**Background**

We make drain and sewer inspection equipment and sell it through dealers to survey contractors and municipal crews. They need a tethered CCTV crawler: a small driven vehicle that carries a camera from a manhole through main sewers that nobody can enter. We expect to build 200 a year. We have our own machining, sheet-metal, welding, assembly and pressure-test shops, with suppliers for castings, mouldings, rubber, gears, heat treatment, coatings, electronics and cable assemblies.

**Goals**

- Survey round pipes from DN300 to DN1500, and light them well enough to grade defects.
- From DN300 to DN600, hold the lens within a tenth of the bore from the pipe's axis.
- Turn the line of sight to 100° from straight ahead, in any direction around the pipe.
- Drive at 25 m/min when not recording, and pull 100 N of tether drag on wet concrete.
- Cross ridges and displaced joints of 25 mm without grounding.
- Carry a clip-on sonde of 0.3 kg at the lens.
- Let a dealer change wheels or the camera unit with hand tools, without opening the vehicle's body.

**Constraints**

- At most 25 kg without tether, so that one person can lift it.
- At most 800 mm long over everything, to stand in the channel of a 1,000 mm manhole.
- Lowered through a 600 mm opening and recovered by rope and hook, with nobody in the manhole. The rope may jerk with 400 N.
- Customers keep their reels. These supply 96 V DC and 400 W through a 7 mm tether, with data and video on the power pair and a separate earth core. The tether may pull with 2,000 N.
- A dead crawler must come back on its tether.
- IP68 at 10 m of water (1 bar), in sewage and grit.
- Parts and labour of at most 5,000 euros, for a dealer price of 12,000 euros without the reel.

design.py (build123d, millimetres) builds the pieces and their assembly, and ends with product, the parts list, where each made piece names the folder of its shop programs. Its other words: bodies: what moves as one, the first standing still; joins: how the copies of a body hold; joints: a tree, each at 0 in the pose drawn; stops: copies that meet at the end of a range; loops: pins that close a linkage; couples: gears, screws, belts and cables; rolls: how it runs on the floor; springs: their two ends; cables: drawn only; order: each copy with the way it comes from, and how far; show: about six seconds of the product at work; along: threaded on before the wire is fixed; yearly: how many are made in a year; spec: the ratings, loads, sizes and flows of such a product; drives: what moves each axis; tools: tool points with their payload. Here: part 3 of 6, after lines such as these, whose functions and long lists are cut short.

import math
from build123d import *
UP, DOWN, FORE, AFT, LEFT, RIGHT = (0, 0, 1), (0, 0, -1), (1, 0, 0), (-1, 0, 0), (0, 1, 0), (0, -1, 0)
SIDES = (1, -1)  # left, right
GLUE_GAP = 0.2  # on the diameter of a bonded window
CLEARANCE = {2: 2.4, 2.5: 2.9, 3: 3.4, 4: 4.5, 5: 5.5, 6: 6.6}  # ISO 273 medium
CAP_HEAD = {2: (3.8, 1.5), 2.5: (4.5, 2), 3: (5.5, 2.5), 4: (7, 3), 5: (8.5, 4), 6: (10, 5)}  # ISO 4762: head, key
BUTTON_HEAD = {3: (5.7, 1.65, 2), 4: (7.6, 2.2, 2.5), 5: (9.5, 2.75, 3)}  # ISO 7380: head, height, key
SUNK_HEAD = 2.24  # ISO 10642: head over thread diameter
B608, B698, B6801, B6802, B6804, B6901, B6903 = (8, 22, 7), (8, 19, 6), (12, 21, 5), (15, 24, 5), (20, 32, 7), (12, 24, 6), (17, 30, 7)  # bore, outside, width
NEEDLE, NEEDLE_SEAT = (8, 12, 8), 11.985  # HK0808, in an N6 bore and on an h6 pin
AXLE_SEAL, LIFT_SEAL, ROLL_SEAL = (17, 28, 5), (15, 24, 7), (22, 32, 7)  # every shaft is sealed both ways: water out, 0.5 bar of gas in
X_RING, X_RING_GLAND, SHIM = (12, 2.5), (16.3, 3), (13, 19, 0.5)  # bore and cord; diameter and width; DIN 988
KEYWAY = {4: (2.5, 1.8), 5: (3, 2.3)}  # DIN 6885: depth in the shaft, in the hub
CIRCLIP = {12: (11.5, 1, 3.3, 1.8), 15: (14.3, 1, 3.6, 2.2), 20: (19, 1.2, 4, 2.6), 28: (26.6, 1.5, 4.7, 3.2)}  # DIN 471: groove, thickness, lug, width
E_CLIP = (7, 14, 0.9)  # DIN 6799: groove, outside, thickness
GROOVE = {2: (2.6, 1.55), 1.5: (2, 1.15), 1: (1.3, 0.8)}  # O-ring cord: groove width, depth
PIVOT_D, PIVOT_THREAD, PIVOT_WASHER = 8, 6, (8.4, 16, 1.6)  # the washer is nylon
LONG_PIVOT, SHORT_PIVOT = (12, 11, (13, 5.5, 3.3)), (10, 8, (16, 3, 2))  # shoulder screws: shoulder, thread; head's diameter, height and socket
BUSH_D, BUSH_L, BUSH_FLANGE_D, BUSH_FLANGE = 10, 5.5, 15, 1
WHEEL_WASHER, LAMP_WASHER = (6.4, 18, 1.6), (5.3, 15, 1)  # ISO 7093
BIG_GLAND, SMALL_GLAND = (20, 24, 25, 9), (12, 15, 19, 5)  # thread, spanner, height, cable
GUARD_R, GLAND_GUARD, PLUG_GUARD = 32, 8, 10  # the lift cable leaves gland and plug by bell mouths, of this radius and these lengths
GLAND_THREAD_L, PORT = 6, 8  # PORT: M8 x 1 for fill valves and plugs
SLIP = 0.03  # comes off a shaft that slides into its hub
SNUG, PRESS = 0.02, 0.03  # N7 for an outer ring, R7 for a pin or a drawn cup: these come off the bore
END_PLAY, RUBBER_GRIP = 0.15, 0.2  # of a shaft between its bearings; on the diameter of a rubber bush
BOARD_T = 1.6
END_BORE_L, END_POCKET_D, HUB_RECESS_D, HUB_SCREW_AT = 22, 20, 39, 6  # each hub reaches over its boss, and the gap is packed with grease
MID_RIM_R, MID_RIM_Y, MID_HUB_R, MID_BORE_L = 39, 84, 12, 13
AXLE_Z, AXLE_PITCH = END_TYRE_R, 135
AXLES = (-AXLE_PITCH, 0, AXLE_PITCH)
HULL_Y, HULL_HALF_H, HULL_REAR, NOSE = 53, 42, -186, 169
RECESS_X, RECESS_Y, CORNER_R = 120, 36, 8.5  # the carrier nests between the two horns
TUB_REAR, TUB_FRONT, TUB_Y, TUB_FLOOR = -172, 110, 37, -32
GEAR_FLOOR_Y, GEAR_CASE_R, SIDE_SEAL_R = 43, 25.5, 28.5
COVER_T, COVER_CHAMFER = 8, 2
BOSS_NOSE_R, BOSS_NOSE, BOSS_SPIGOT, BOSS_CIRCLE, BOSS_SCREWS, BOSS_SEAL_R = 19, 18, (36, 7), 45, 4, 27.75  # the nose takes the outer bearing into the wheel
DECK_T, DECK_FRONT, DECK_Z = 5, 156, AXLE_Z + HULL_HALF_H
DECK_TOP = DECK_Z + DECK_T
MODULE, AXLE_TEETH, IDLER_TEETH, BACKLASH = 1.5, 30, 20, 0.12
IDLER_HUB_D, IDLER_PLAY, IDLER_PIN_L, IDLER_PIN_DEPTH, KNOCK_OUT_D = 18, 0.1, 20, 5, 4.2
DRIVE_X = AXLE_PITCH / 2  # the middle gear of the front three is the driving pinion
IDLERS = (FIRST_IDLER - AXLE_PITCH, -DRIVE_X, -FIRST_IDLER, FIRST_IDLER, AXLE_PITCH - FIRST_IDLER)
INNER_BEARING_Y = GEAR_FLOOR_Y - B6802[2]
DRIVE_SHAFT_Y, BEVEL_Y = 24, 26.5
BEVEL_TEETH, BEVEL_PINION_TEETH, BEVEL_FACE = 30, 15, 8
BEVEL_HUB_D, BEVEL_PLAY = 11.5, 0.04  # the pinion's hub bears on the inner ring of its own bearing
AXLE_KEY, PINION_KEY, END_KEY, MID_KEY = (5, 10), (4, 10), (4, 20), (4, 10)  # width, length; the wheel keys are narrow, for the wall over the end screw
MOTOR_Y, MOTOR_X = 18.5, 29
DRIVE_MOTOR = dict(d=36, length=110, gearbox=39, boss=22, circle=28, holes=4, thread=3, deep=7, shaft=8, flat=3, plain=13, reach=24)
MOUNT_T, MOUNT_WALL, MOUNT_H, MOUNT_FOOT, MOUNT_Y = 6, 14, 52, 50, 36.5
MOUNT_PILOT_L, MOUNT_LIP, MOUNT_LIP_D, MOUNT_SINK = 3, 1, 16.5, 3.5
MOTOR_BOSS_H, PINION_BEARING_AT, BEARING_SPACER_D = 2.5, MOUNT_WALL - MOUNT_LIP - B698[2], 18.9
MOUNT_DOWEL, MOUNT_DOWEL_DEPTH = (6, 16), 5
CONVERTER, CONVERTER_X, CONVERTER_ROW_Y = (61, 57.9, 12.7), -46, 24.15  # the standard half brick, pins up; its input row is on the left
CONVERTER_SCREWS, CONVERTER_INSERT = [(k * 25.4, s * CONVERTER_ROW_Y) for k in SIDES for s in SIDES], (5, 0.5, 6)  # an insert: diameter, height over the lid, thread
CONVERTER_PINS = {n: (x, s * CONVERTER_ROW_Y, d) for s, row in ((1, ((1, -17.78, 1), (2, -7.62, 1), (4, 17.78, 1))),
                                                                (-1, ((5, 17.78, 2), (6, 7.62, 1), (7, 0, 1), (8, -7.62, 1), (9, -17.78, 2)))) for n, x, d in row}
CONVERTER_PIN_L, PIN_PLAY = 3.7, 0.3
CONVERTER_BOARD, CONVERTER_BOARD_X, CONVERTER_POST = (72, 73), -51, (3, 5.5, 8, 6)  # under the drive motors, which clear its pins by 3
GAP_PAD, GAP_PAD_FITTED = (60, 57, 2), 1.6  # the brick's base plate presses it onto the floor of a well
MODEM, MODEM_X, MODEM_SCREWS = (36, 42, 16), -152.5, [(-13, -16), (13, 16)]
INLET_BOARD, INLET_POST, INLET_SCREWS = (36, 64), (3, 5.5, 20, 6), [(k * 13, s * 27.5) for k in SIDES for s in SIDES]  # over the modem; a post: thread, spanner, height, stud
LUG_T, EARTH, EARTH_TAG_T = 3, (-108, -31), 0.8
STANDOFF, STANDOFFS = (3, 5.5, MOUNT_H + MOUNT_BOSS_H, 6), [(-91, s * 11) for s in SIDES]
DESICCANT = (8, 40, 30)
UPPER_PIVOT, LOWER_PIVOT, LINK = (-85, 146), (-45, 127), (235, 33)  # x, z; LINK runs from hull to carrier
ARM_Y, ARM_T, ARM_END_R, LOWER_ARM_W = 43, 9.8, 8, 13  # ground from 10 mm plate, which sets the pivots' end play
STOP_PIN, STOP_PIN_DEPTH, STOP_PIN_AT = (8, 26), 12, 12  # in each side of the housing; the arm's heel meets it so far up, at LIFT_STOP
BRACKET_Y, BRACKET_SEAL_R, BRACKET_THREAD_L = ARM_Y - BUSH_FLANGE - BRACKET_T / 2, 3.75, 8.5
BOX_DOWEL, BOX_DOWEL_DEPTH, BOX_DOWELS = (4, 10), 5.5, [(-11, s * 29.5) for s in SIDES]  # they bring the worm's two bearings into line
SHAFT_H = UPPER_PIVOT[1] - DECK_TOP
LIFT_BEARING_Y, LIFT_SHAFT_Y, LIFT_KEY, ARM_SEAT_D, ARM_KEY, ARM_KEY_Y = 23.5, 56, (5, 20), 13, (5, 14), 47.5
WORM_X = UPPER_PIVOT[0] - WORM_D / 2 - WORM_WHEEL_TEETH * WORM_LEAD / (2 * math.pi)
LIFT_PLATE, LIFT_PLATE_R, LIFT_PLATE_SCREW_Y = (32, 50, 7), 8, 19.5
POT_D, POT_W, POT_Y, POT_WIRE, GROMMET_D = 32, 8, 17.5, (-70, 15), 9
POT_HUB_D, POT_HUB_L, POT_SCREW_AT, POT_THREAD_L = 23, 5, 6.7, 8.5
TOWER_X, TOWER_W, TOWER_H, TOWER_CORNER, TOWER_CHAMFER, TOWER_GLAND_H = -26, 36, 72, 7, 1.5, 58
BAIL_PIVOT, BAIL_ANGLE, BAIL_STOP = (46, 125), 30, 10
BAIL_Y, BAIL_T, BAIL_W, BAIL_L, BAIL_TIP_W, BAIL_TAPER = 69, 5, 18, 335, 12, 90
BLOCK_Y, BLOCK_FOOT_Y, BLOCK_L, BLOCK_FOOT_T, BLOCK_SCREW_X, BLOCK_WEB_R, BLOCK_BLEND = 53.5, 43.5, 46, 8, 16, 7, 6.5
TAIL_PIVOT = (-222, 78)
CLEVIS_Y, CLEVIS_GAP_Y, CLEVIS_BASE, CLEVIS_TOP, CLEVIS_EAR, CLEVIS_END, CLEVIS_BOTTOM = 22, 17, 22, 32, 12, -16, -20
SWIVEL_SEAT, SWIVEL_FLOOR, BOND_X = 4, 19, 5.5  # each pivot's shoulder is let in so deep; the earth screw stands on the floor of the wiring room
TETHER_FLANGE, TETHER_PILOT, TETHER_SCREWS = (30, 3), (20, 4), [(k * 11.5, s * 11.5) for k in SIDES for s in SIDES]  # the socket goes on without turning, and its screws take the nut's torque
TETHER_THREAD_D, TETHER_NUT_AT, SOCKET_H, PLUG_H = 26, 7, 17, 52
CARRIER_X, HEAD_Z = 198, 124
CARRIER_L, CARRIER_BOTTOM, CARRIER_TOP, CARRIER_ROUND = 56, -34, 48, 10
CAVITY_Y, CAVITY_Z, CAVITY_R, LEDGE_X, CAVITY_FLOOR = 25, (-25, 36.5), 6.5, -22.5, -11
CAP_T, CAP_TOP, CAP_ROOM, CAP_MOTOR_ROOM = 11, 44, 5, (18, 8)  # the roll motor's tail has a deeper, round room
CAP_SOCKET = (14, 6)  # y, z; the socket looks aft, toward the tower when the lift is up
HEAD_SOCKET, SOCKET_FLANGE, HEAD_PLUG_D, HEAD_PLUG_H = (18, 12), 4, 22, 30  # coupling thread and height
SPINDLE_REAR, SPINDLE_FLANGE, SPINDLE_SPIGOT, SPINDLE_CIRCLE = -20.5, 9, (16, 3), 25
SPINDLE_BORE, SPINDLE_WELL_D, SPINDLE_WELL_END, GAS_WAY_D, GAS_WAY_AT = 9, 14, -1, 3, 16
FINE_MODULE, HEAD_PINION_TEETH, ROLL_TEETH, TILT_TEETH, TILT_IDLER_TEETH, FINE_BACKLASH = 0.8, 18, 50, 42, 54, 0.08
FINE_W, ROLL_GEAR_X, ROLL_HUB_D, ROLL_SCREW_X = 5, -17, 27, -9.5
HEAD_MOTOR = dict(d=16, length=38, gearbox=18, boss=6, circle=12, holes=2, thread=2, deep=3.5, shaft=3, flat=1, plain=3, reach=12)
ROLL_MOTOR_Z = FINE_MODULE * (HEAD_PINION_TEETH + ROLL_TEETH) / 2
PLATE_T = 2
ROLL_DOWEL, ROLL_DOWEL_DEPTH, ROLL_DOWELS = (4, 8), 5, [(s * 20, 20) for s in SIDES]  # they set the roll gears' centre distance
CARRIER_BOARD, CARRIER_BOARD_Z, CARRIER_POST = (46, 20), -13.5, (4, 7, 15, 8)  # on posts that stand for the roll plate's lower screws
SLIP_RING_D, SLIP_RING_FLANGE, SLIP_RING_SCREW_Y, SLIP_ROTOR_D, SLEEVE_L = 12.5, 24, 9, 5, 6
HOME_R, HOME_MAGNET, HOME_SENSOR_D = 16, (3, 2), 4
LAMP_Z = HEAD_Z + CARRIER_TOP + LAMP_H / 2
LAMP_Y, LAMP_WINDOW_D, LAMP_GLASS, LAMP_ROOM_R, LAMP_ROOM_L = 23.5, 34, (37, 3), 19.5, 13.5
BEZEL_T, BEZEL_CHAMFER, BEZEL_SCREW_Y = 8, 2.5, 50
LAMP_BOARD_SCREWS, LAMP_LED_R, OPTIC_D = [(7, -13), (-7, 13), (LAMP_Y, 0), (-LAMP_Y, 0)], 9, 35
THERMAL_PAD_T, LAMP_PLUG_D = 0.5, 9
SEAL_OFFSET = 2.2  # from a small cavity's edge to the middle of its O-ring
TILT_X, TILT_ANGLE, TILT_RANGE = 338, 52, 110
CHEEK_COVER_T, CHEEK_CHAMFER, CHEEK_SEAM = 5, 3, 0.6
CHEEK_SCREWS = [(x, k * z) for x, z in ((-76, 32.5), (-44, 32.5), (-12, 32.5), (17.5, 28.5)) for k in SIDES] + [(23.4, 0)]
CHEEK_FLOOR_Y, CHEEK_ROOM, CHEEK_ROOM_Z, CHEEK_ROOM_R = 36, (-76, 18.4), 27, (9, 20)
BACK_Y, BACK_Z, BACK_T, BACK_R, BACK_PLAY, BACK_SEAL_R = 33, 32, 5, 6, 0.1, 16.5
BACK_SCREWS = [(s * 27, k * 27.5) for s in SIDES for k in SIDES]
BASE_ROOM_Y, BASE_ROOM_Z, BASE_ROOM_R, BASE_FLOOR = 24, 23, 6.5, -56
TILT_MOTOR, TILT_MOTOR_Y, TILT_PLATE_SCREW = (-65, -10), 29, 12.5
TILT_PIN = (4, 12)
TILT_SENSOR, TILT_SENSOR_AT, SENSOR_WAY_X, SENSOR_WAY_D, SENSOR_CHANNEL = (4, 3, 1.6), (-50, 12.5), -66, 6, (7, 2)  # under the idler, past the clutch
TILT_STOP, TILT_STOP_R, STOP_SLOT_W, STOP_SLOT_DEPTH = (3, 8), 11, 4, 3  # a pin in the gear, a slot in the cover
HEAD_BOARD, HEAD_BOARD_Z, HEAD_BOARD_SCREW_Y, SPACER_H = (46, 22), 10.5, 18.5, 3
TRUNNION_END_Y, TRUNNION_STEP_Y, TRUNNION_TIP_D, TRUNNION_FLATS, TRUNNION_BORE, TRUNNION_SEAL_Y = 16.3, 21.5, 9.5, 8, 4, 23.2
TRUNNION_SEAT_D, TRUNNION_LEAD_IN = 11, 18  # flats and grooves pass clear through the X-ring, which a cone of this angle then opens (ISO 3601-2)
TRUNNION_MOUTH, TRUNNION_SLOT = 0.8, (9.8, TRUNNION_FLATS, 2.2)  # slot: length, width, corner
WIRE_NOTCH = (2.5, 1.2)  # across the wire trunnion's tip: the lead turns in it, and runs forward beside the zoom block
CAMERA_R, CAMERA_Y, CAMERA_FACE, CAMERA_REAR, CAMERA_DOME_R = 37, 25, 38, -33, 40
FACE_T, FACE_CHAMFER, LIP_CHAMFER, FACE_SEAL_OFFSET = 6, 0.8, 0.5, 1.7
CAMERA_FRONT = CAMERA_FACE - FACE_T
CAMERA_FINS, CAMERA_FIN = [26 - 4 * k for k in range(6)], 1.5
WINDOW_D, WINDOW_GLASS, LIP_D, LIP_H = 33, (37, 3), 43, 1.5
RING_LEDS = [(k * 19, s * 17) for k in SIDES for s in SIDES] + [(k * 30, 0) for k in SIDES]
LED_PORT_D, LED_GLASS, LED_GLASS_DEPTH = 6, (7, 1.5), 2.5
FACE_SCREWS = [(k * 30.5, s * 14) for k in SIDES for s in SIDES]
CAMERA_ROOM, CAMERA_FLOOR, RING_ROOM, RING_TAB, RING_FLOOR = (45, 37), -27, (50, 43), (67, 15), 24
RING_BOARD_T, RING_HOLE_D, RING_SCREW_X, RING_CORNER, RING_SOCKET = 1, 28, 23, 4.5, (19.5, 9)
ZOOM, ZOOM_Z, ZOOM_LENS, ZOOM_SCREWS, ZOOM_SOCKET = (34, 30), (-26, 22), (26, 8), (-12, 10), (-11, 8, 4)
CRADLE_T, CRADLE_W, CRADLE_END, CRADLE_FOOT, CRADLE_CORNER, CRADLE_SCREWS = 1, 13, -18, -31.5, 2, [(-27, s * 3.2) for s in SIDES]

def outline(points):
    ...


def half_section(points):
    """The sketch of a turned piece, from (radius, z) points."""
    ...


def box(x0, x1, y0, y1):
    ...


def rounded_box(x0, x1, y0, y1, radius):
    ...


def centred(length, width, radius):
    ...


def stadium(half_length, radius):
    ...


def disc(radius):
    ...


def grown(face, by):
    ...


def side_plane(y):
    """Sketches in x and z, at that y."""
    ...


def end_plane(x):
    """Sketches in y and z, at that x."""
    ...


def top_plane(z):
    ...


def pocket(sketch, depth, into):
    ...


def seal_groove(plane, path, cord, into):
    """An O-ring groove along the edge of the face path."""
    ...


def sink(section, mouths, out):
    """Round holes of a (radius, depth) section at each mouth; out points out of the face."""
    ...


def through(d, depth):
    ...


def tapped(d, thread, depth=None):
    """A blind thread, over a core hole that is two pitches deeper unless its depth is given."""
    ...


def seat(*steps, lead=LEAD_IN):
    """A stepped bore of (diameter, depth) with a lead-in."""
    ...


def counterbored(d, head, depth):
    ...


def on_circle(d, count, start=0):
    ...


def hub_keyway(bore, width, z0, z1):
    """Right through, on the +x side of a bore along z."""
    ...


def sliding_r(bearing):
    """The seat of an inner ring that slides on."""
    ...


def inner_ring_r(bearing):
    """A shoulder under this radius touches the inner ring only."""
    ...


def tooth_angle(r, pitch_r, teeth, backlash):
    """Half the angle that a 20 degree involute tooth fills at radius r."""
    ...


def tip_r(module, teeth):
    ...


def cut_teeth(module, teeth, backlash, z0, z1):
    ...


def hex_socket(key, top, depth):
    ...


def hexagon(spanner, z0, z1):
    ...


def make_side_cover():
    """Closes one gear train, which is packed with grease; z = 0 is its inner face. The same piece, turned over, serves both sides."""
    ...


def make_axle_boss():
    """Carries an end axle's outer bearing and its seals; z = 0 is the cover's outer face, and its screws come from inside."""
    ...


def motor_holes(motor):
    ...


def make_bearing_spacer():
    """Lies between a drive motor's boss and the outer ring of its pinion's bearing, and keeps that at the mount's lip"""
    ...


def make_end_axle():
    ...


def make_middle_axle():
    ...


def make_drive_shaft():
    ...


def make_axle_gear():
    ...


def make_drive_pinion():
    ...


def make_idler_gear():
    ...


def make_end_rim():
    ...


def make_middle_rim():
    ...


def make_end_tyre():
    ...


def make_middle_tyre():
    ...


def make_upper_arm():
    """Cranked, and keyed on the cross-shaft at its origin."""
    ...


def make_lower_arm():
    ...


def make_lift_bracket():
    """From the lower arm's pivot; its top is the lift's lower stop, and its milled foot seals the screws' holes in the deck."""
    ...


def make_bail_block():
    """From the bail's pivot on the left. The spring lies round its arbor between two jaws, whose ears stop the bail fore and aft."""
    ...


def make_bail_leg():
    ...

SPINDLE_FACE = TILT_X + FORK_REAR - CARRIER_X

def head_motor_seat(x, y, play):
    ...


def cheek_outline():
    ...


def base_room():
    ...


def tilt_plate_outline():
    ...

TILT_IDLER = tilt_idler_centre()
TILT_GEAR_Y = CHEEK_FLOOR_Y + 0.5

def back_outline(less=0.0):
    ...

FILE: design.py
def make_fork_back():
    """Joins the fork to the spindle; z = 0 is its rear face"""
    with BuildPart() as back:
        extrude(back_outline(BACK_PLAY), BACK_T, dir=UP)
        seal_groove(top_plane(BACK_T), grown(base_room(), SEAL_OFFSET), 1.5, DOWN)
        seal_groove(Plane.XY, disc(BACK_SEAL_R), 1.5, UP)
        sink(seat((SPINDLE_SPIGOT[0], BACK_T)), [(0, 0, 0)], DOWN)
        sink(through(CLEARANCE[3], BACK_T), [(x, y, 0) for x, y in BACK_SCREWS + on_circle(SPINDLE_CIRCLE, 4, 45)], DOWN)
    return back.part


def stop_slot():
    """The pin meets its ends 1.5 degrees past the tilt's range, before the bezel can strike the fork."""
    half = TILT_RANGE - 1
    with BuildSketch() as slot:
        SlotArc(Edge.make_circle(TILT_STOP_R, start_angle=-half, end_angle=half), STOP_SLOT_W)
    return slot.face()

def make_cheek_cover():
    with BuildPart() as cover:
        extrude(cheek_outline(), CHEEK_COVER_T, dir=UP)
        chamfer(cover.edges().group_by(Axis.Z)[-1], CHEEK_CHAMFER)
        pocket(stop_slot(), STOP_SLOT_DEPTH, UP)
        sink(counterbored(2.5, 2.7, CHEEK_COVER_T), [(x, y, CHEEK_COVER_T) for x, y in CHEEK_SCREWS], UP)
    return cover.part


def make_tilt_plate():
    with BuildPart() as plate:
        extrude(tilt_plate_outline(), PLATE_T, dir=UP)
        head_motor_seat(0, 0, 0.2)
        sink(through(CLEARANCE[2], PLATE_T), [(k * TILT_PLATE_SCREW, 0, PLATE_T) for k in SIDES], UP)
    return plate.part


def tilt_idler_section():
    bore, tip, end = (TILT_PIN[0] + 0.05) / 2, tip_r(FINE_MODULE, TILT_IDLER_TEETH), FINE_W + 0.4
    return [(bore, -0.4), (5, -0.4), (5, 0), (tip, 0), (tip, FINE_W), (5, FINE_W), (5, end), (bore, end)]


def make_tilt_idler():
    """Its magnet passes the tilt sensor when the camera looks ahead"""
    with BuildPart() as idler:
        revolve(half_section(tilt_idler_section()))
        cut_teeth(FINE_MODULE, TILT_IDLER_TEETH, FINE_BACKLASH, 0, FINE_W)
        sink(through(HOME_MAGNET[0] + 0.1, HOME_MAGNET[1]), [(HOME_R, 0, 0)], DOWN)
    return idler.part


def trunnion_section(geared):
    """z is the distance from the centre plane. Two flats drive the camera, an E-clip holds it."""
    tip, fit, r, head = TRUNNION_TIP_D / 2, (TRUNNION_SEAT_D - SLIP) / 2, sliding_r(B6801), inner_ring_r(B6801) - 0.2
    wall, (wide, deep), bore = CAMERA_ROOM[1] / 2, GROOVE[1], 0 if geared else TRUNNION_BORE / 2
    clip = [(tip, wall - 1), (E_CLIP[0] / 2, wall - 1), (E_CLIP[0] / 2, wall), (tip, wall)]
    groove = [(fit, TRUNNION_SEAL_Y - wide / 2), (TRUNNION_SEAT_D / 2 - deep, TRUNNION_SEAL_Y - wide / 2), (TRUNNION_SEAT_D / 2 - deep, TRUNNION_SEAL_Y + wide / 2), (fit, TRUNNION_SEAL_Y + wide / 2)]
    gear, top = tip_r(FINE_MODULE, TILT_TEETH), TILT_GEAR_Y + FINE_W
    end = [(head, TILT_GEAR_Y), (gear, TILT_GEAR_Y), (gear, top), (0, top)] if geared else [(head, CHEEK_FLOOR_Y + 1), (bore, CHEEK_FLOOR_Y + 1, TRUNNION_MOUTH)]
    lead_in = [(fit, CAMERA_Y), (r, CAMERA_Y + (r - fit) / math.tan(math.radians(TRUNNION_LEAD_IN)))]
    return [(bore, TRUNNION_END_Y), (tip, TRUNNION_END_Y, 0.3), *clip, (tip, TRUNNION_STEP_Y), (fit, TRUNNION_STEP_Y, 0.3), *groove, *lead_in, (r, CHEEK_FLOOR_Y), (head, CHEEK_FLOOR_Y), *end]


def trunnion(geared):
    flat = (TRUNNION_FLATS - SLIP) / 2
    with BuildPart() as pin:
        revolve(half_section(trunnion_section(geared)))
        pocket([top_plane(TRUNNION_STEP_Y) * outline([(-9, k * flat), (9, k * flat), (9, k * 9), (-9, k * 9)]) for k in SIDES], TRUNNION_STEP_Y - TRUNNION_END_Y, DOWN)
        if geared:
            cut_teeth(FINE_MODULE, TILT_TEETH, FINE_BACKLASH, TILT_GEAR_Y, TILT_GEAR_Y + FINE_W)
            sink(through(TILT_STOP[0] - SNUG, FINE_W), [(0, TILT_STOP_R, TILT_GEAR_Y + FINE_W)], UP)
        else:
            pocket(top_plane(TRUNNION_END_Y) * box(-WIRE_NOTCH[0] / 2, WIRE_NOTCH[0] / 2, -9, 9), WIRE_NOTCH[1], UP)
    return pin.part


def make_gear_trunnion():
    return trunnion(True)


def make_wire_trunnion():
    """It is threaded onto the camera's lead before the plugs are crimped, and stays on it."""
    return trunnion(False)


def make_head_board():
    with BuildPart() as board:
        extrude(centred(*HEAD_BOARD, 5), BOARD_T, dir=UP)
        sink(through(3.2, BOARD_T), [(s * HEAD_BOARD_SCREW_Y, 0, BOARD_T) for s in SIDES], UP)
    return board.part


# ================================================================ camera (z along the line of sight, y along the tilt axis)
def camera_outline():
    return (disc(CAMERA_R) & outline([(-2 * CAMERA_R, -CAMERA_Y), (2 * CAMERA_R, -CAMERA_Y), (2 * CAMERA_R, CAMERA_Y), (-2 * CAMERA_R, CAMERA_Y)])).face()


def ring_outline(less=0.0, blend=1):
    with BuildSketch() as ring:
        for length, width in (RING_ROOM, RING_TAB):
            RectangleRounded(length - 2 * less, width - 2 * less, RING_CORNER - less)
        if less:
            fillet([v for v in ring.vertices() if math.dist((abs(v.X), abs(v.Y)), (RING_ROOM[0] / 2 - less, RING_TAB[1] / 2 - less)) < 0.1], blend)
    return ring.face()


def face_seal_path():
    return ring_outline(-FACE_SEAL_OFFSET, 2.2)


def camera_section():
    fins = [p for z in reversed(CAMERA_FINS) for p in ((CAMERA_R, z - CAMERA_FIN), (CAMERA_R - CAMERA_FIN, z - CAMERA_FIN), (CAMERA_R - CAMERA_FIN, z), (CAMERA_R, z))]
    pole, equator = (math.sqrt(CAMERA_DOME_R**2 - CAMERA_REAR**2), CAMERA_REAR), (CAMERA_R, -math.sqrt(CAMERA_DOME_R**2 - CAMERA_R**2))
    with BuildSketch(Plane.XZ) as section:
        with BuildLine():
            Polyline(equator, *fins, (CAMERA_R, CAMERA_FRONT), (0, CAMERA_FRONT), (0, CAMERA_REAR), pole)
            RadiusArc(pole, equator, -CAMERA_DOME_R)
        make_face()
    return section.sketch.face()


def make_camera_housing():
    with BuildPart() as housing:
        revolve(camera_section())
        extrude(top_plane(CAMERA_REAR) * box(-2 * CAMERA_R, 2 * CAMERA_R, -CAMERA_Y, CAMERA_Y), CAMERA_FRONT - CAMERA_REAR, dir=UP, mode=Mode.INTERSECT)
        pocket(top_plane(CAMERA_FRONT) * ring_outline(), CAMERA_FRONT - RING_FLOOR, DOWN)
        pocket(top_plane(CAMERA_FRONT) * centred(*CAMERA_ROOM, CORNER_R), CAMERA_FRONT - CAMERA_FLOOR, DOWN)
        for side in SIDES:
            sink(seat((TRUNNION_SEAT_D, CAMERA_Y - TRUNNION_STEP_Y)), [(0, side * CAMERA_Y, 0)], (0, side, 0))
        pocket(side_plane(-CAMERA_Y) * centred(*TRUNNION_SLOT), 2 * CAMERA_Y, LEFT)
        seal_groove(top_plane(CAMERA_FRONT), face_seal_path(), 1, DOWN)
        sink(tapped(2, 4.6), [(x, y, CAMERA_FRONT) for x, y in FACE_SCREWS], UP)
        sink(tapped(2, 5), [(k * x, y, RING_FLOOR) for x, y in CRADLE_SCREWS for k in SIDES], UP)
    return housing.part


def make_camera_bezel():
    """z = 0 is its back."""
    with BuildPart() as bezel:
        extrude(camera_outline(), FACE_T, dir=UP)
        chamfer(bezel.edges().group_by(Axis.Z)[-1], FACE_CHAMFER)
        extrude(top_plane(FACE_T) * disc(LIP_D / 2), LIP_H, dir=UP)
        chamfer(bezel.edges().group_by(Axis.Z)[-1], LIP_CHAMFER)
        sink(seat((WINDOW_D, FACE_T + LIP_H), lead=2.5), [(0, 0, FACE_T + LIP_H)], UP)
        sink(through(WINDOW_GLASS[0] + GLUE_GAP, WINDOW_GLASS[1] + 1), [(0, 0, 0)], DOWN)
        sink(seat((LED_GLASS[0] + GLUE_GAP, LED_GLASS_DEPTH), (LED_PORT_D, FACE_T), lead=0), [(x, y, FACE_T) for x, y in RING_LEDS], UP)
        sink(counterbored(2, 1.8, FACE_T), [(x, y, FACE_T) for x, y in FACE_SCREWS], UP)
        sink(tapped(2, 3.8), [(k * RING_SCREW_X, 0, 0) for k in SIDES], DOWN)
    return bezel.part


def make_ring_board():
    with BuildPart() as board:
        extrude(ring_outline(0.5), RING_BOARD_T, dir=UP)
        sink(through(RING_HOLE_D, RING_BOARD_T), [(0, 0, RING_BOARD_T)], UP)
        sink(through(2.2, RING_BOARD_T), [(k * RING_SCREW_X, 0, RING_BOARD_T) for k in SIDES], UP)
    return board.part


def make_cradle():
    """Two of them hold the zoom block in the housing"""
    outer, inner, top = -ZOOM[0] / 2, -ZOOM[0] / 2 - CRADLE_T, RING_FLOOR + CRADLE_T
    with BuildPart() as cradle:
        with BuildSketch(side_plane(-CRADLE_W / 2)) as bent:
            Polygon((outer, CRADLE_END), (outer, top), (CRADLE_FOOT, top), (CRADLE_FOOT, RING_FLOOR), (inner, RING_FLOOR), (inner, CRADLE_END), align=None)
            fillet(bent.vertices().sort_by_distance((inner, RING_FLOOR))[0], CRADLE_T)
            fillet(bent.vertices().sort_by_distance((outer, top))[0], 2 * CRADLE_T)
        extrude(amount=CRADLE_W, dir=LEFT)
        fillet(cradle.edges().filter_by(Axis.Z).group_by(Axis.X)[0], CRADLE_CORNER)
        sink(through(CLEARANCE[2], CRADLE_T), [(x, y, top) for x, y in CRADLE_SCREWS], UP)
        sink(through(CLEARANCE[2], CRADLE_T), [(outer, 0, z) for z in ZOOM_SCREWS], FORE)
    return cradle.part


# ================================================================ bought parts
def turned(section):
    with BuildPart() as part:
        revolve(half_section(section))
    return part.part


def make_ring(bore, outside, width):
    """Washers, spacers and the needle bearing."""
    return turned([(bore / 2, 0), (outside / 2, 0), (outside / 2, width), (bore / 2, width)])


def make_disc(d, thick):
    """Windows and the magnet."""
    return turned([(0, 0), (d / 2, 0), (d / 2, thick), (0, thick)])


def make_dowel(d, length):
    return turned([(0, 0), (d / 2, 0, d / 10), (d / 2, length, d / 10), (0, length)])


def make_cap_screw(d, length):
    head, key = CAP_HEAD[d]
    with BuildPart() as screw:
        revolve(half_section([(0, -length), (d / 2, -length, 0.12 * d), (d / 2, 0), (head / 2, 0), (head / 2, d, d / 10), (0, d)]))
        hex_socket(key, d, 0.55 * d)
    return screw.part


def make_button_screw(d, length):
    head, high, key = BUTTON_HEAD[d]
    with BuildPart() as screw:
        with BuildSketch(Plane.XZ):
            with BuildLine():
                Polyline((0.62 * key, high), (0, high), (0, -length), (0.38 * d, -length), (d / 2, 0.12 * d - length), (d / 2, 0), (head / 2, 0), (head / 2, 0.15 * high))
                RadiusArc((head / 2, 0.15 * high), (0.62 * key, high), -0.55 * head)
            make_face()
        revolve()
        hex_socket(key, high, 0.6 * high)
    return screw.part


def make_countersunk_screw(d, length):
    head = SUNK_HEAD * d / 2
    with BuildPart() as screw:
        revolve(half_section([(0, -length), (d / 2, -length, d / 10), (d / 2, d / 2 - head), (head, 0), (0, 0)]))
        hex_socket(0.62 * d, 0, 0.44 * d)
    return screw.part


def make_set_screw(d, length):
    with BuildPart() as screw:
        revolve(half_section([(0, -length), (d / 2, -length, 0.12 * d), (d / 2, 0), (0, 0)]))
        hex_socket(d / 2, 0, 0.45 * length)
    return screw.part


def make_pivot_screw(top, thread, head):
    r, high, socket = head[0] / 2, top + head[1], head[2]
    with BuildPart() as screw:
        revolve(half_section([(0, -thread), (PIVOT_THREAD / 2, -thread, 0.6), (PIVOT_THREAD / 2, 0), (PIVOT_D / 2, 0, 0.2), (PIVOT_D / 2, top), (r, top), (r, high, 0.5), (0, high)]))
        hex_socket(4, high, socket)
    return screw.part


def make_bush():
    """z = 0 under the flange."""
    bore, end, flange = PIVOT_D / 2 + 0.03, BUSH_FLANGE - BUSH_L, BUSH_FLANGE - 0.05  # the flange is h13, which gives the end play
    return turned([(bore, end), (BUSH_D / 2, end, 0.4), (BUSH_D / 2, 0), (BUSH_FLANGE_D / 2, 0), (BUSH_FLANGE_D / 2, flange), (bore, flange)])


def make_inner_ring(bearing):
    bore, outside, width = bearing[0] / 2, inner_ring_r(bearing), bearing[2]
    return turned([(bore, 0, 0.3), (outside, 0), (outside, width), (bore, width, 0.3)])


def make_outer_ring(bearing):
    """With its balls and shields."""
    inside, outside, width = inner_ring_r(bearing) + 0.05, bearing[1] / 2, bearing[2]
    land = outside - inner_ring_r(bearing) + bearing[0] / 2
    return turned([(inside, 0.3), (land, 0.3), (land, 0), (outside, 0, 0.3), (outside, width, 0.3), (land, width), (land, width - 0.3), (inside, width - 0.3)])


def make_shaft_seal(shaft, outside, width):
    """z = 0 is its closed face."""
    r, wall = shaft / 2, (outside - shaft) / 2
    return turned([(r + a * wall, b * width) for a, b in ((0.93, 0), (1, 0.1), (1, 0.9), (0.93, 1), (0.74, 1), (0.74, 0.3), (0.4, 0.3), (0.45, 0.9), (0.25, 0.92), (0, 0.72), (0.25, 0.3), (0, 0.1), (0.25, 0))])


def make_twin_seal(shaft, outside, width):
    """Two sprung lips, back to back in one case."""
    r, wall = shaft / 2, (outside - shaft) / 2
    half = [(1, 0.42), (0.93, 0.5), (0.74, 0.5), (0.74, 0.1), (0.4, 0.1), (0.45, 0.45), (0.25, 0.46), (0, 0.33), (0.25, 0.1)]
    return turned([(r + a * wall, (0.5 + b) * width) for a, b in half + [(a, -b) for a, b in reversed(half)]])


def make_x_ring():
    """As it lies in its gland."""
    cord = X_RING[1]
    with BuildPart() as ring:
        with BuildSketch(Plane.XZ), Locations(((X_RING[0] + X_RING_GLAND[0]) / 4, 0)):
            Rectangle(0.76 * cord, 0.76 * cord)
            with GridLocations(0.6 * cord, 0.6 * cord, 2, 2):
                Circle(0.2 * cord)
        revolve()
    return ring.part


def make_tolerance_ring(groove, bore, width):
    with BuildPart() as ring:
        revolve(half_section([(groove / 2 - 0.02, 0), (bore / 2 + 0.02, 0), (bore / 2 + 0.02, width), (groove / 2 - 0.02, width)]), revolution_arc=350)
    return ring.part


def make_pull_dowel():
    d, length = MOUNT_DOWEL
    with BuildPart() as dowel:
        add(make_dowel(d, length))
        sink(through(4, 6), [(0, 0, length)], UP)
    return dowel.part


def make_earth_tag():
    """Its barrel points to -x."""
    with BuildPart() as tag:
        with BuildSketch():
            Circle(2.8)
            Rectangle(10, 3, align=(Align.MAX, Align.CENTER))
            Circle(1.6, mode=Mode.SUBTRACT)
        extrude(amount=EARTH_TAG_T)
        extrude(end_plane(-5) * Pos(0, 1.9) * disc(1.7), 5, dir=AFT)
    return tag.part


def make_o_ring(middle_r, cord):
    with BuildPart() as ring:
        Torus(middle_r, cord / 2)
    return ring.part


def make_cord_ring(path, cord):
    """An O-ring as it lies in a groove that isn't round."""
    wire = path.outer_wire()
    with BuildPart() as ring:
        with BuildSketch(Plane(wire @ 0, z_dir=wire % 0)):
            Circle(cord / 2)
        sweep(path=wire)
    return ring.part


def make_key(width, length):
    """As it lies in a shaft along z, from the keyway's floor."""
    with BuildPart() as key:
        extrude(Plane((0, 0, 0), x_dir=UP, z_dir=FORE) * stadium((length - width) / 2, width / 2), width, dir=FORE)
    return key.part


def make_circlip(shaft):
    groove, thick, lug, wide = CIRCLIP[shaft]
    inner = groove / 2
    with BuildPart() as ring:
        with BuildSketch():
            with Locations((0, 0.2 * wide)):
                Circle(inner + 0.8 * wide)
            Rectangle(10, inner + lug, align=(Align.CENTER, Align.MAX))
            Circle(inner + lug, mode=Mode.INTERSECT)
            Circle(inner, mode=Mode.SUBTRACT)
            Rectangle(3.3, inner + 2 * lug, align=(Align.CENTER, Align.MAX), mode=Mode.SUBTRACT)
            with Locations(*[(k * 3.3, -math.sqrt((inner + lug / 2) ** 2 - 3.3**2)) for k in SIDES]):
                Circle(0.8, mode=Mode.SUBTRACT)
        extrude(amount=thick)
    return ring.part


def make_e_clip():
    """Open toward -y."""
    groove, outside, thick = E_CLIP
    with BuildPart() as clip:
        with BuildSketch():
            Circle(outside / 2)
            Circle(groove / 2, mode=Mode.SUBTRACT)
            Rectangle(0.84 * groove, outside, align=(Align.CENTER, Align.MAX), mode=Mode.SUBTRACT)
        extrude(amount=thick)
    return clip.part


def standoff_thread(high):
    return min(8, high - 2)


def make_standoff(d, spanner, high, stud_l):
    with BuildPart() as post:
        hexagon(spanner, 0, high)
        extrude(disc(d / 2), stud_l, dir=DOWN)
        sink(through(d, standoff_thread(high)), [(0, 0, high)], UP)
    return post.part


def make_gearmotor(motor):
    """Planetary gearhead, motor and encoder with its socket; z = 0 is the face, the shaft points up."""
    r, boss, head, end = motor["d"] / 2, motor["boss"] / 2, -motor["gearbox"], -motor["length"]
    high, bore, encoder = min(MOTOR_BOSS_H, PLATE_T * r / 10), motor["shaft"] / 2 + 0.05, 0.87 * end
    with BuildPart() as case:
        revolve(half_section([(bore, high), (boss - 0.02, high, 0.3), (boss - 0.02, 0), (r, 0, 0.4), (r, head, 0.3), (r - 0.4, head), (r - 0.4, encoder), (0.9 * r, encoder), (0.9 * r, end, 0.5), (0, end), (0, -5), (bore, -5)]))
        sink(through(motor["thread"], motor["deep"]), [(x, y, 0) for x, y in motor_holes(motor)], UP)
        pocket(top_plane(end) * box(-0.35 * r, 0.35 * r, -r, 0.2 * r), 0.4 * r, UP)
    return case.part


def make_motor_shaft(motor):
    """Its flat looks along +x."""
    r = motor["shaft"] / 2
    with BuildPart() as shaft:
        revolve(half_section([(0, -5), (r, -5), (r, motor["reach"], 0.3), (0, motor["reach"])]))
        pocket(top_plane(motor["plain"]) * outline([(motor["flat"], -r), (r, -r), (r, r), (motor["flat"], r)]), motor["reach"], UP)
    return shaft.part


def bevel_teeth(teeth, mate, first):
    """Heel and toe of a straight bevel gear's blank, and its gaps; the cones' apex is the origin."""
    cone, length = math.atan2(teeth, mate), MODULE * math.hypot(teeth, mate) / 2
    virtual, toe = teeth / math.cos(cone), 1 - BEVEL_FACE / length

    def heel(height):
        return length * math.sin(cone) + height * math.cos(cone), length * math.cos(cone) - height * math.sin(cone)

    def flank(height, side):
        r, z = heel(height)
        angle = side * (math.pi / teeth - tooth_angle(MODULE * virtual / 2 + height, MODULE * virtual / 2, virtual, 1.5 * BACKLASH) / math.cos(cone))
        point = Vector(r * math.cos(angle), r * math.sin(angle), z)
        return point * (length / point.dot(Vector(math.sin(cone), 0, math.cos(cone))))

    heights = [k * MODULE for k in (-1.25, -0.7, -0.3, 0.1, 0.6, 1.2)]
    gap = [flank(h, 1) for h in heights] + [flank(h, -1) for h in reversed(heights)]
    cutter = Solid.make_loft([Wire.make_polygon([p * k for p in gap]) for k in (toe - 0.03, 1.03)], ruled=True)
    rim = [heel(-1.8 * MODULE), heel(MODULE)]
    return [(toe * r, toe * z) for r, z in rim] + rim[::-1], [Rot(0, 0, first + 360 * k / teeth) * cutter for k in range(teeth)]


def make_bevel_wheel():
    rim, gaps = bevel_teeth(BEVEL_TEETH, BEVEL_PINION_TEETH, 0)
    bore, front, back, step = B6801[0] / 2, BEVEL_Y - MOTOR_Y, INNER_BEARING_Y - MOTOR_Y, inner_ring_r(B6801)
    with BuildPart() as wheel:
        revolve(half_section([(bore, front), (rim[0][0] - 1, front), *rim, (12, rim[-1][1]), (12, back - 1.5), (step, back - 1.5), (step, back), (bore, back)]))
        add(gaps, mode=Mode.SUBTRACT)
        hub_keyway(B6801[0], PINION_KEY[0], front, back)
    return wheel.part


def make_bevel_pinion():
    """The flat of its bore looks along +x."""
    rim, gaps = bevel_teeth(BEVEL_PINION_TEETH, BEVEL_TEETH, 180 / BEVEL_PINION_TEETH)
    bore, flat, hub = (DRIVE_MOTOR["shaft"] + BEVEL_PLAY) / 2, DRIVE_MOTOR["flat"] + BEVEL_PLAY / 2, BEVEL_HUB_D / 2
    back = DRIVE_X - MOTOR_X - MOUNT_WALL + MOUNT_LIP
    with BuildPart() as pinion:
        revolve(half_section([(0, rim[0][1]), *rim, (hub, rim[-1][1]), (hub, back), (0, back)]))
        add(gaps, mode=Mode.SUBTRACT)
        pocket(disc(bore) & box(-2 * bore, flat, -2 * bore, 2 * bore), back, UP)
    return pinion.part


def bell_mouth(d, top, length):
    """The section of a trumpet, which keeps a cable of that diameter from bending tighter than it should."""
    r, throat = GUARD_R - d / 2, top - length
    with BuildSketch(Plane.XZ) as flare:
        with BuildLine():
            wall = JernArc((d / 2, throat), (0, 1), r, -math.degrees(math.asin(length / r)))
            Polyline(wall @ 1, (0, top), (0, throat), wall @ 0)
        make_face()
    return flare.sketch


def make_gland(size, guard=0):
    """z = 0 under its hexagon, with the sealing ring drawn in."""
    thread, spanner, high, cable = size
    nut = spanner / 2 - 1
    with BuildPart() as gland:
        revolve(half_section([(0, -GLAND_THREAD_L), (thread / 2, -GLAND_THREAD_L, 0.7), (thread / 2, 0), (spanner / 2 - 0.1, 0), (spanner / 2 - 0.1, 1), (nut - 1, 1), (nut - 1, 0.4 * high), (nut - 0.1, 0.4 * high), (nut - 0.1, high, 2.5), (0, high)]))
        hexagon(spanner, 1, 0.24 * high)
        hexagon(2 * nut, 0.42 * high, 0.68 * high)
        sink(through(cable + 0.1, high + GLAND_THREAD_L), [(0, 0, high)], UP)
        if guard:
            revolve(bell_mouth(cable + 0.1, high, guard), mode=Mode.SUBTRACT)
    return gland.part


def make_fill_valve():
    with BuildPart() as valve:
        revolve(half_section([(0, -7), (PORT / 2, -7, 0.6), (PORT / 2, 0), (8, 0), (8, 3, 1), (3.9, 3), (3.9, 15, 1), (0, 15)]))
        hexagon(8, 5.5, 13.5)
        sink(through(3, 8), [(0, 0, -7)], DOWN)
    return valve.part


def make_screw_plug():
    with BuildPart() as plug:
        revolve(half_section([(0, -7), (PORT / 2, -7, 0.6), (PORT / 2, 0), (7.5, 0), (7.5, 2, 0.5), (0, 2)]))
        hexagon(12, 2, 6)
        hex_socket(4, 6, 3)
    return plug.part


def make_rear_camera():
    with BuildPart() as camera:
        revolve(half_section([(0, -GLAND_THREAD_L), (SMALL_GLAND[0] / 2, -GLAND_THREAD_L, 0.7), (SMALL_GLAND[0] / 2, 0), (9, 0), (9, 14, 1), (3.5, 14), (3, 13), (0, 13)]))
        sink(through(2, 0.6), [(x, y, 14) for x, y in on_circle(11.5, 6)], UP)
    return camera.part


def make_tether_socket():
    """z = 0 under its square flange."""
    (side, thick), pilot, deep, r = TETHER_FLANGE, TETHER_PILOT[0] / 2 - 2 * SLIP, TETHER_PILOT[1], TETHER_THREAD_D / 2
    with BuildPart() as socket:
        revolve(half_section([(0, -deep), (pilot, -deep, 0.5), (pilot, 0), (r, 0), (r, SOCKET_H, 0.7), (0, SOCKET_H)]))
        extrude(centred(side, side, 3), thick, dir=UP)
        sink(through(CLEARANCE[3], thick), [(x, y, thick) for x, y in TETHER_SCREWS], UP)
    return socket.part


def make_tether_plug():
    """The tether's aramid is anchored in its shell."""
    r = TETHER_THREAD_D / 2
    with BuildPart() as plug:
        revolve(half_section([(r, TETHER_NUT_AT), (19, TETHER_NUT_AT, 1), (19, SOCKET_H + 4, 2), (14, SOCKET_H + 4), (14, SOCKET_H + 8, 1), (11, SOCKET_H + 8), (11, PLUG_H - 14), (6, PLUG_H), (0, PLUG_H), (0, SOCKET_H), (r, SOCKET_H)]))
        sink(through(3, SOCKET_H), [(x, y, SOCKET_H + 4) for x, y in on_circle(39, 12)], UP)
    return plug.part


def make_head_socket():
    d, high = HEAD_SOCKET
    with BuildPart() as socket:
        revolve(half_section([(0, -GLAND_THREAD_L), (BIG_GLAND[0] / 2, -GLAND_THREAD_L, 0.7), (BIG_GLAND[0] / 2, 0), (d / 2, 0), (d / 2, high, 0.5), (0, high)]))
        hexagon(BIG_GLAND[1], 0, SOCKET_FLANGE)
    return socket.part


def make_head_plug():
    """Moulded onto the lift cable, with a coupling nut and a bend guard."""
    (d, high), nut = HEAD_SOCKET, HEAD_PLUG_D / 2
    with BuildPart() as plug:
        revolve(half_section([(d / 2, SOCKET_FLANGE + 1), (nut, SOCKET_FLANGE + 1, 0.6), (nut, high + 3, 1), (7, high + 3), (7, HEAD_PLUG_H - PLUG_GUARD), (8.5, HEAD_PLUG_H), (0, HEAD_PLUG_H), (0, high), (d / 2, high)]))
        revolve(bell_mouth(BIG_GLAND[3] + 0.1, HEAD_PLUG_H, PLUG_GUARD), mode=Mode.SUBTRACT)
        sink(through(2, high), [(x, y, high + 3) for x, y in on_circle(HEAD_PLUG_D + 1, 12)], UP)
    return plug.part


def make_converter():
    """z = 0 is the top of its four inserts, where the board lies."""
    (length, width, high), (insert, proud, deep) = CONVERTER, CONVERTER_INSERT
    with BuildPart() as brick:
        extrude(top_plane(-high) * centred(length, width, 2), high - proud, dir=UP)
        extrude([Pos(x, y) * disc(insert / 2) for x, y in CONVERTER_SCREWS], proud, dir=DOWN)
        extrude([Pos(x, y, -proud) * disc(d / 2) for x, y, d in CONVERTER_PINS.values()], proud + CONVERTER_PIN_L, dir=UP)
        sink(through(3, deep), [(x, y, 0) for x, y in CONVERTER_SCREWS], UP)
    return brick.part


def make_gap_pad():
    with BuildPart() as pad:
        extrude(centred(*GAP_PAD[:2], 2), GAP_PAD[2], dir=UP)
    return pad.part


def make_modem():
    """Potted on its base plate."""
    length, width, high = MODEM
    with BuildPart() as modem:
        extrude(centred(length, width, 2), high, dir=UP)
        sink(seat((7, high - LUG_T), (CLEARANCE[3], high), lead=0), [(x, y, high) for x, y in MODEM_SCREWS], UP)
    return modem.part


def make_desiccant():
    thick, width, high = DESICCANT
    with BuildPart() as pack:
        extrude(end_plane(0) * rounded_box(-width / 2, width / 2, -high / 2, high / 2, 4), thick, dir=AFT)
    return pack.part


def make_grommet():
    """It is slit, and goes round the lead once the plug has passed."""
    r, bore = (GROMMET_D + RUBBER_GRIP) / 2, 1.5
    return turned([(bore, 0), (r, 0, 0.4), (r, DECK_T), (r + 1.5, DECK_T), (r + 1.5, DECK_T + 1.5, 0.5), (bore, DECK_T + 1.5)])


def make_pot_body():
    """Along z on the cross-shaft; its foot, toward -x, stands on the deck."""
    with BuildPart() as pot:
        with BuildSketch():
            Circle(POT_D / 2)
            Rectangle(SHAFT_H, 12, align=(Align.MAX, Align.CENTER))
            Circle(10.1, mode=Mode.SUBTRACT)
        extrude(amount=POT_W / 2, both=True)
        sink(through(3, POT_THREAD_L), [(-SHAFT_H, 0, 0)], AFT)
    return pot.part


def make_pot_rotor():
    bore, hub, start, end = (B6802[0] + 2 * SLIP) / 2, POT_HUB_D / 2, POT_SCREW_AT - POT_HUB_L / 2, POT_SCREW_AT + POT_HUB_L / 2
    with BuildPart() as rotor:
        revolve(half_section([(bore, -POT_W / 2, 0.4), (10, -POT_W / 2), (10, start), (hub, start), (hub, end), (bore, end, 0.4)]))
        sink(through(3, hub), [(-hub, 0, POT_SCREW_AT)], AFT)
    return rotor.part


SLIP_RING_L = SPINDLE_WELL_END - 1 - (LEDGE_X - PLATE_T)


def make_slip_ring():
    """z = 0 is the face of its flange."""
    r = SLIP_RING_D / 2
    with BuildPart() as stator:
        revolve(half_section([(0, -5), (r, -5, 0.5), (r, -2), (SLIP_RING_FLANGE / 2, -2), (SLIP_RING_FLANGE / 2, 0), (r, 0), (r, SLIP_RING_L, 0.5), (3.05, SLIP_RING_L), (3.05, 5), (0, 5)]))
        sink(through(CLEARANCE[2], 2), [(s * SLIP_RING_SCREW_Y, 0, 0) for s in SIDES], UP)
    return stator.part


def make_slip_rotor():
    r = SLIP_ROTOR_D / 2
    return turned([(0, 5.05), (3, 5.05), (3, SLIP_RING_L + 0.1), (r, SLIP_RING_L + 0.1), (r, SLIP_RING_L + 8, 0.5), (0, SLIP_RING_L + 8)])


def make_home_sensor():
    return turned([(0, -5), (3, -5), (3, 0), (HOME_SENSOR_D / 2, 0), (HOME_SENSOR_D / 2, 6), (0, 6)])


def make_tilt_sensor():
    length, width, thick = TILT_SENSOR
    with BuildPart() as sensor:
        Box(length, width, thick, align=(Align.CENTER, Align.CENTER, Align.MIN))
    return sensor.part


LAMP_GLASS_AT = BEZEL_T - 2 - LAMP_GLASS[1]
OPTIC_H = LAMP_ROOM_L - THERMAL_PAD_T - BOARD_T + LAMP_GLASS_AT - 0.4


def make_optic():
    """Three collimators in one moulding, on three legs."""
    with BuildPart() as optic:
        extrude(top_plane(OPTIC_H - 2) * disc(OPTIC_D / 2), 2, dir=UP)
        with Locations((0, 0, 3.5)), PolarLocations(LAMP_LED_R, 3):
            Cone(3, 7.5, OPTIC_H - 5.5, align=(Align.CENTER, Align.CENTER, Align.MIN))
        with PolarLocations(OPTIC_D / 2 - 2, 3, 60):
            Cylinder(1.2, OPTIC_H - 2, align=(Align.CENTER, Align.CENTER, Align.MIN))
        sink(through(4, 1), [(x, y, OPTIC_H) for x, y in on_circle(2 * LAMP_LED_R, 3)], UP)
    return optic.part

def make_zoom_block():
    """Its socket lies in a notch at the front, where a finger reaches it while the bezel is off."""
    (length, width), (lens, reach), (x, socket, deep) = ZOOM, ZOOM_LENS, ZOOM_SOCKET
    with BuildPart() as block:
        extrude(top_plane(ZOOM_Z[0]) * rounded_box(-length / 2, length / 2, -width / 2, width / 2, 3), ZOOM_Z[1] - ZOOM_Z[0], dir=UP)
        pocket(top_plane(ZOOM_Z[1]) * box(x - socket / 2, x + socket / 2, width / 2 - deep, width / 2), socket, DOWN)
        extrude(top_plane(ZOOM_Z[1]) * disc(lens / 2), reach, dir=UP)
        sink([(lens / 2 - 2, 0), (lens / 2 - 4, 2), (0, 1)], [(0, 0, ZOOM_Z[1] + reach)], UP)
        for k in SIDES:
            sink(through(2, 4), [(k * length / 2, 0, z) for z in ZOOM_SCREWS], (k, 0, 0))
    return block.part


# ================================================================ places
def across(x, y, z, side, spin=0):
    """Lays a piece that was built along z across the crawler, with its z outward."""
    return Pos(x, side * y, z) * Rot(-90 * side, 0, 0) * Rot(0, 0, spin)


def lengthwise(x, y, z, spin=0):
    return Pos(x, y, z) * Location(Plane.YZ) * Rot(0, 0, spin)


def upright(x, y, z, thick, spin=0):
    """Stands a plate on edge, with the middle of its thickness at y."""
    return across(x, -y - thick / 2, z, -1, spin)


def facing(point, out):
    return Plane(point, z_dir=out).location


def keyed(shaft, key, z):
    return Pos(shaft / 2 - KEYWAY[key[0]][0], 0, z)


def radial(r, z, way=FORE):
    return facing((r * way[0], 0, z), way)


def meshed(spin, teeth, mate_teeth, centre, mate_centre):
    """How far the mate is turned when a gear is turned by spin."""
    toward = math.degrees(math.atan2(mate_centre[1] - centre[1], mate_centre[0] - centre[0]))
    return toward + 180 + 180 / mate_teeth + (toward - spin) * teeth / mate_teeth


def at(place, *point):
    return [round(v, 3) for v in (place * Pos(*point)).position]


FLIP = Rot(180, 0, 0)
THICK_SEAT, THIN_SEAT = GROOVE[2][1] / 2, GROOVE[1.5][1] / 2  # an O-ring lies in the middle of its groove
FLOOR_Z, ARM_MIDDLE = AXLE_Z + TUB_FLOOR, ARM_Y + ARM_T / 2
LINK_ANGLE = math.degrees(math.atan2(LINK[1], LINK[0]))

FLANKS = [across(0, HULL_Y, AXLE_Z, s) for s in SIDES]
AXLE_AT = [across(x, 0, AXLE_Z, s) for s in SIDES for x in AXLES]
END_AT, MIDDLE_AT = [AXLE_AT[k] for k in (0, 2, 3, 5)], AXLE_AT[1::3]
NOSES, BORES = 2 * (BOSS_NOSE, 0, BOSS_NOSE), 2 * (END_BORE_L, MID_BORE_L, END_BORE_L)
OUTER_AT, BOSS_AT = [p * Pos(0, 0, nose) for p, nose in zip(AXLE_AT, NOSES)], [p * Pos(0, 0, HULL_Y + COVER_T) for p in END_AT]
IDLER_AT = [across(x, 0, AXLE_Z, s, 0 if x == -DRIVE_X else 180 / IDLER_TEETH) for s in SIDES for x in IDLERS]
SHAFT_AT = [across(DRIVE_X, 0, AXLE_Z, s) for s in SIDES]
MOTOR_AT = [lengthwise(MOTOR_X, s * MOTOR_Y, AXLE_Z) for s in SIDES]
BEVEL_AT = [Plane((DRIVE_X, s * MOTOR_Y, AXLE_Z), x_dir=(0, s, 0), z_dir=AFT).location for s in SIDES]
INLET_AT, CONVERTER_Z = Pos(MODEM_X, 0, FLOOR_Z + INLET_POST[2]), FLOOR_Z + CONVERTER_POST[2]

CROSS_SHAFT = across(UPPER_PIVOT[0], 0, UPPER_PIVOT[1], -1, 90)
CROSS_ENDS = [across(UPPER_PIVOT[0], 0, UPPER_PIVOT[1], s) for s in SIDES]
LIFT_BOX, LIFT_PLATE_AT, TOWER = Pos(UPPER_PIVOT[0], 0, DECK_TOP), Pos(WORM_X, 0, DECK_Z), Pos(TOWER_X, 0, DECK_TOP)
WORM_AT, LIFT_MOTOR_AT = LIFT_PLATE_AT * Pos(0, 0, END_PLAY), LIFT_PLATE_AT * Pos(0, 0, -LIFT_PLATE[2])
UPPER_END, LOWER_END = [(x + LINK[0], z + LINK[1]) for x, z in (UPPER_PIVOT, LOWER_PIVOT)]
PIVOT_AT = [across(x, ARM_Y, z, s) for s in SIDES for x, z in (LOWER_PIVOT, LOWER_END, UPPER_END)]
BAIL = Pos(BAIL_PIVOT[0], 0, BAIL_PIVOT[1]) * Rot(0, -BAIL_ANGLE, 0)
BAIL_EYES, BAIL_COILS = [[across(BAIL_PIVOT[0], y, BAIL_PIVOT[1], s) for s in SIDES] for y in (BAIL_Y, BLOCK_Y)]
TAIL = Pos(TAIL_PIVOT[0], 0, TAIL_PIVOT[1])
TAIL_EYES = [across(TAIL_PIVOT[0], CLEVIS_GAP_Y, TAIL_PIVOT[1], s) for s in SIDES]
EARTH_AT = [Pos(*EARTH, FLOOR_Z), TAIL * Pos(BOND_X, 0, SWIVEL_FLOOR)]

CARRIER, CAP_AT, ROLL = Pos(CARRIER_X, 0, HEAD_Z), Pos(CARRIER_X - CARRIER_L, 0, HEAD_Z), lengthwise(CARRIER_X, 0, HEAD_Z)
CAP_PORT = CAP_AT * facing((-CAP_T, *CAP_SOCKET), AFT)
LAMP = lengthwise(CARRIER_X, 0, LAMP_Z)
LAMP_BOARD_AT, ROLL_PLATE_AT = LAMP * Pos(0, 0, THERMAL_PAD_T - LAMP_ROOM_L), ROLL * Pos(0, 0, LEDGE_X - PLATE_T)
ROLL_MOTOR_AT = ROLL_PLATE_AT * Pos(0, ROLL_MOTOR_Z, 0)
CARRIER_BOARD_AT = ROLL_PLATE_AT * Pos(0, CARRIER_BOARD_Z, -CARRIER_POST[2]) * Rot(0, 180, 0)
FORK, FORK_BACK_AT = Pos(TILT_X, 0, HEAD_Z), ROLL * Pos(0, 0, SPINDLE_FACE)
CHEEKS = [across(TILT_X, 0, HEAD_Z, s) for s in SIDES]
MAGNET_SPIN = math.degrees(math.atan2(TILT_SENSOR_AT[1] - TILT_IDLER[1], TILT_SENSOR_AT[0] - TILT_IDLER[0])) - TILT_ANGLE * TILT_TEETH / TILT_IDLER_TEETH
TILT_IDLER_SPIN = MAGNET_SPIN + math.remainder(meshed(TILT_ANGLE - 90, TILT_TEETH, TILT_IDLER_TEETH, (0, 0), TILT_IDLER) - MAGNET_SPIN, 360 / TILT_IDLER_TEETH)
TILT_IDLER_AT = CHEEKS[1] * Pos(*TILT_IDLER) * Rot(0, 0, TILT_IDLER_SPIN)
TILT_MOTOR_AT = CHEEKS[1] * Pos(*TILT_MOTOR, TILT_MOTOR_Y) * Rot(0, 0, -90)
TILT_PINION_SPIN = meshed(TILT_IDLER_SPIN, TILT_IDLER_TEETH, HEAD_PINION_TEETH, TILT_IDLER, TILT_MOTOR) % (360 / HEAD_PINION_TEETH)
HEAD_MOTORS = [ROLL_MOTOR_AT, TILT_MOTOR_AT]
HEAD_ROTORS = [ROLL_MOTOR_AT * Rot(0, 0, 90), TILT_MOTOR_AT * Rot(0, 0, 90 + TILT_PINION_SPIN)]
HEAD_BOARD_AT = FORK * Plane((BASE_FLOOR - SPACER_H, 0, HEAD_BOARD_Z), x_dir=RIGHT, z_dir=AFT).location
CAMERA = FORK * Rot(0, 90 - TILT_ANGLE, 0)
TRUNNIONS = [CAMERA * across(0, 0, 0, s, 90 + 90 * s) for s in SIDES]
FACE, CRADLES = CAMERA * Pos(0, 0, CAMERA_FRONT), [CAMERA * Rot(0, 0, spin) for spin in (0, 180)]

if __name__ == "__main__":
    cap = {size: make_cap_screw(*size) for size in ((2, 4), (2, 5), (2, 6), (2, 8), (2.5, 4), (2.5, 6), (2.5, 8), (3, 6), (3, 8), (3, 10), (3, 12), (3, 16), (3, 20),
                                                    (4, 6), (4, 8), (4, 12), (4, 20), (5, 8), (5, 16), (6, 12))}
    inner, outer = [{size: make(size) for size in (B608, B698, B6801, B6802, B6804, B6901, B6903)} for make in (make_inner_ring, make_outer_ring)]
    side_cover, side_seal = make_side_cover(), make_cord_ring(stadium(AXLE_PITCH, SIDE_SEAL_R), 2)
    axle_boss, boss_seal, sunk_m3x14, hub_screw = make_axle_boss(), make_o_ring(BOSS_SEAL_R, 1.5), make_countersunk_screw(3, 14), make_countersunk_screw(3, 5)
    sunk_m4x16, sunk_m4x12, sunk_m2_5x12, deck_screw = make_countersunk_screw(4, 16), make_countersunk_screw(4, 12), make_countersunk_screw(2.5, 12), make_button_screw(4, 12)
    end_axle, middle_axle, drive_shaft, axle_seal = make_end_axle(), make_middle_axle(), make_drive_shaft(), make_shaft_seal(*AXLE_SEAL)
    axle_gear, drive_pinion, idler_gear = make_axle_gear(), make_drive_pinion(), make_idler_gear()
    idler_pin, needle_bearing = make_dowel(NEEDLE[0], IDLER_PIN_L), make_ring(NEEDLE[0] + SLIP, *NEEDLE[1:])
    gear_key, end_key, middle_key, pinion_key, arm_key = [make_key(*key) for key in (AXLE_KEY, END_KEY, MID_KEY, PINION_KEY, ARM_KEY)]
    bevel_wheel, bevel_pinion, bevel_clip, pull_dowel = make_bevel_wheel(), make_bevel_pinion(), make_circlip(B6801[0]), make_pull_dowel()
    drive_motor, drive_motor_shaft, bearing_spacer, earth_tag = make_gearmotor(DRIVE_MOTOR), make_motor_shaft(DRIVE_MOTOR), make_bearing_spacer(), make_earth_tag()
    standoff, inlet_post, converter_post, carrier_post = [make_standoff(*size) for size in (STANDOFF, INLET_POST, CONVERTER_POST, CARRIER_POST)]
    converter_screw, top_screw = make_button_screw(3, 6), make_button_screw(3, 5)
    end_rim, end_tyre, middle_rim, middle_tyre, wheel_washer = make_end_rim(), make_end_tyre(), make_middle_rim(), make_middle_tyre(), make_ring(*WHEEL_WASHER)
    lift_clip, lift_seal, upper_arm, lower_arm, bracket = make_circlip(B6802[0]), make_twin_seal(*LIFT_SEAL), make_upper_arm(), make_lower_arm(), make_lift_bracket()
    bracket_seal, stop_pin, box_dowel, roll_dowel = make_o_ring(BRACKET_SEAL_R, 1.5), make_dowel(*STOP_PIN), make_dowel(*BOX_DOWEL), make_dowel(*ROLL_DOWEL)
    bush, long_pivot, short_pivot, pivot_washer = make_bush(), make_pivot_screw(*LONG_PIVOT), make_pivot_screw(*SHORT_PIVOT), make_ring(*PIVOT_WASHER)
    bail_block, bail_leg, small_gland, valve = make_bail_block(), make_bail_leg(), make_gland(SMALL_GLAND), make_fill_valve()
    lamp_glass, optic, led_glass, magnet = make_disc(*LAMP_GLASS), make_optic(), make_disc(*LED_GLASS), make_disc(*HOME_MAGNET)
    head_motor, head_motor_shaft, head_motor_screw, set_m3x4 = make_gearmotor(HEAD_MOTOR), make_motor_shaft(HEAD_MOTOR), make_countersunk_screw(2, 5), make_set_screw(3, 4)
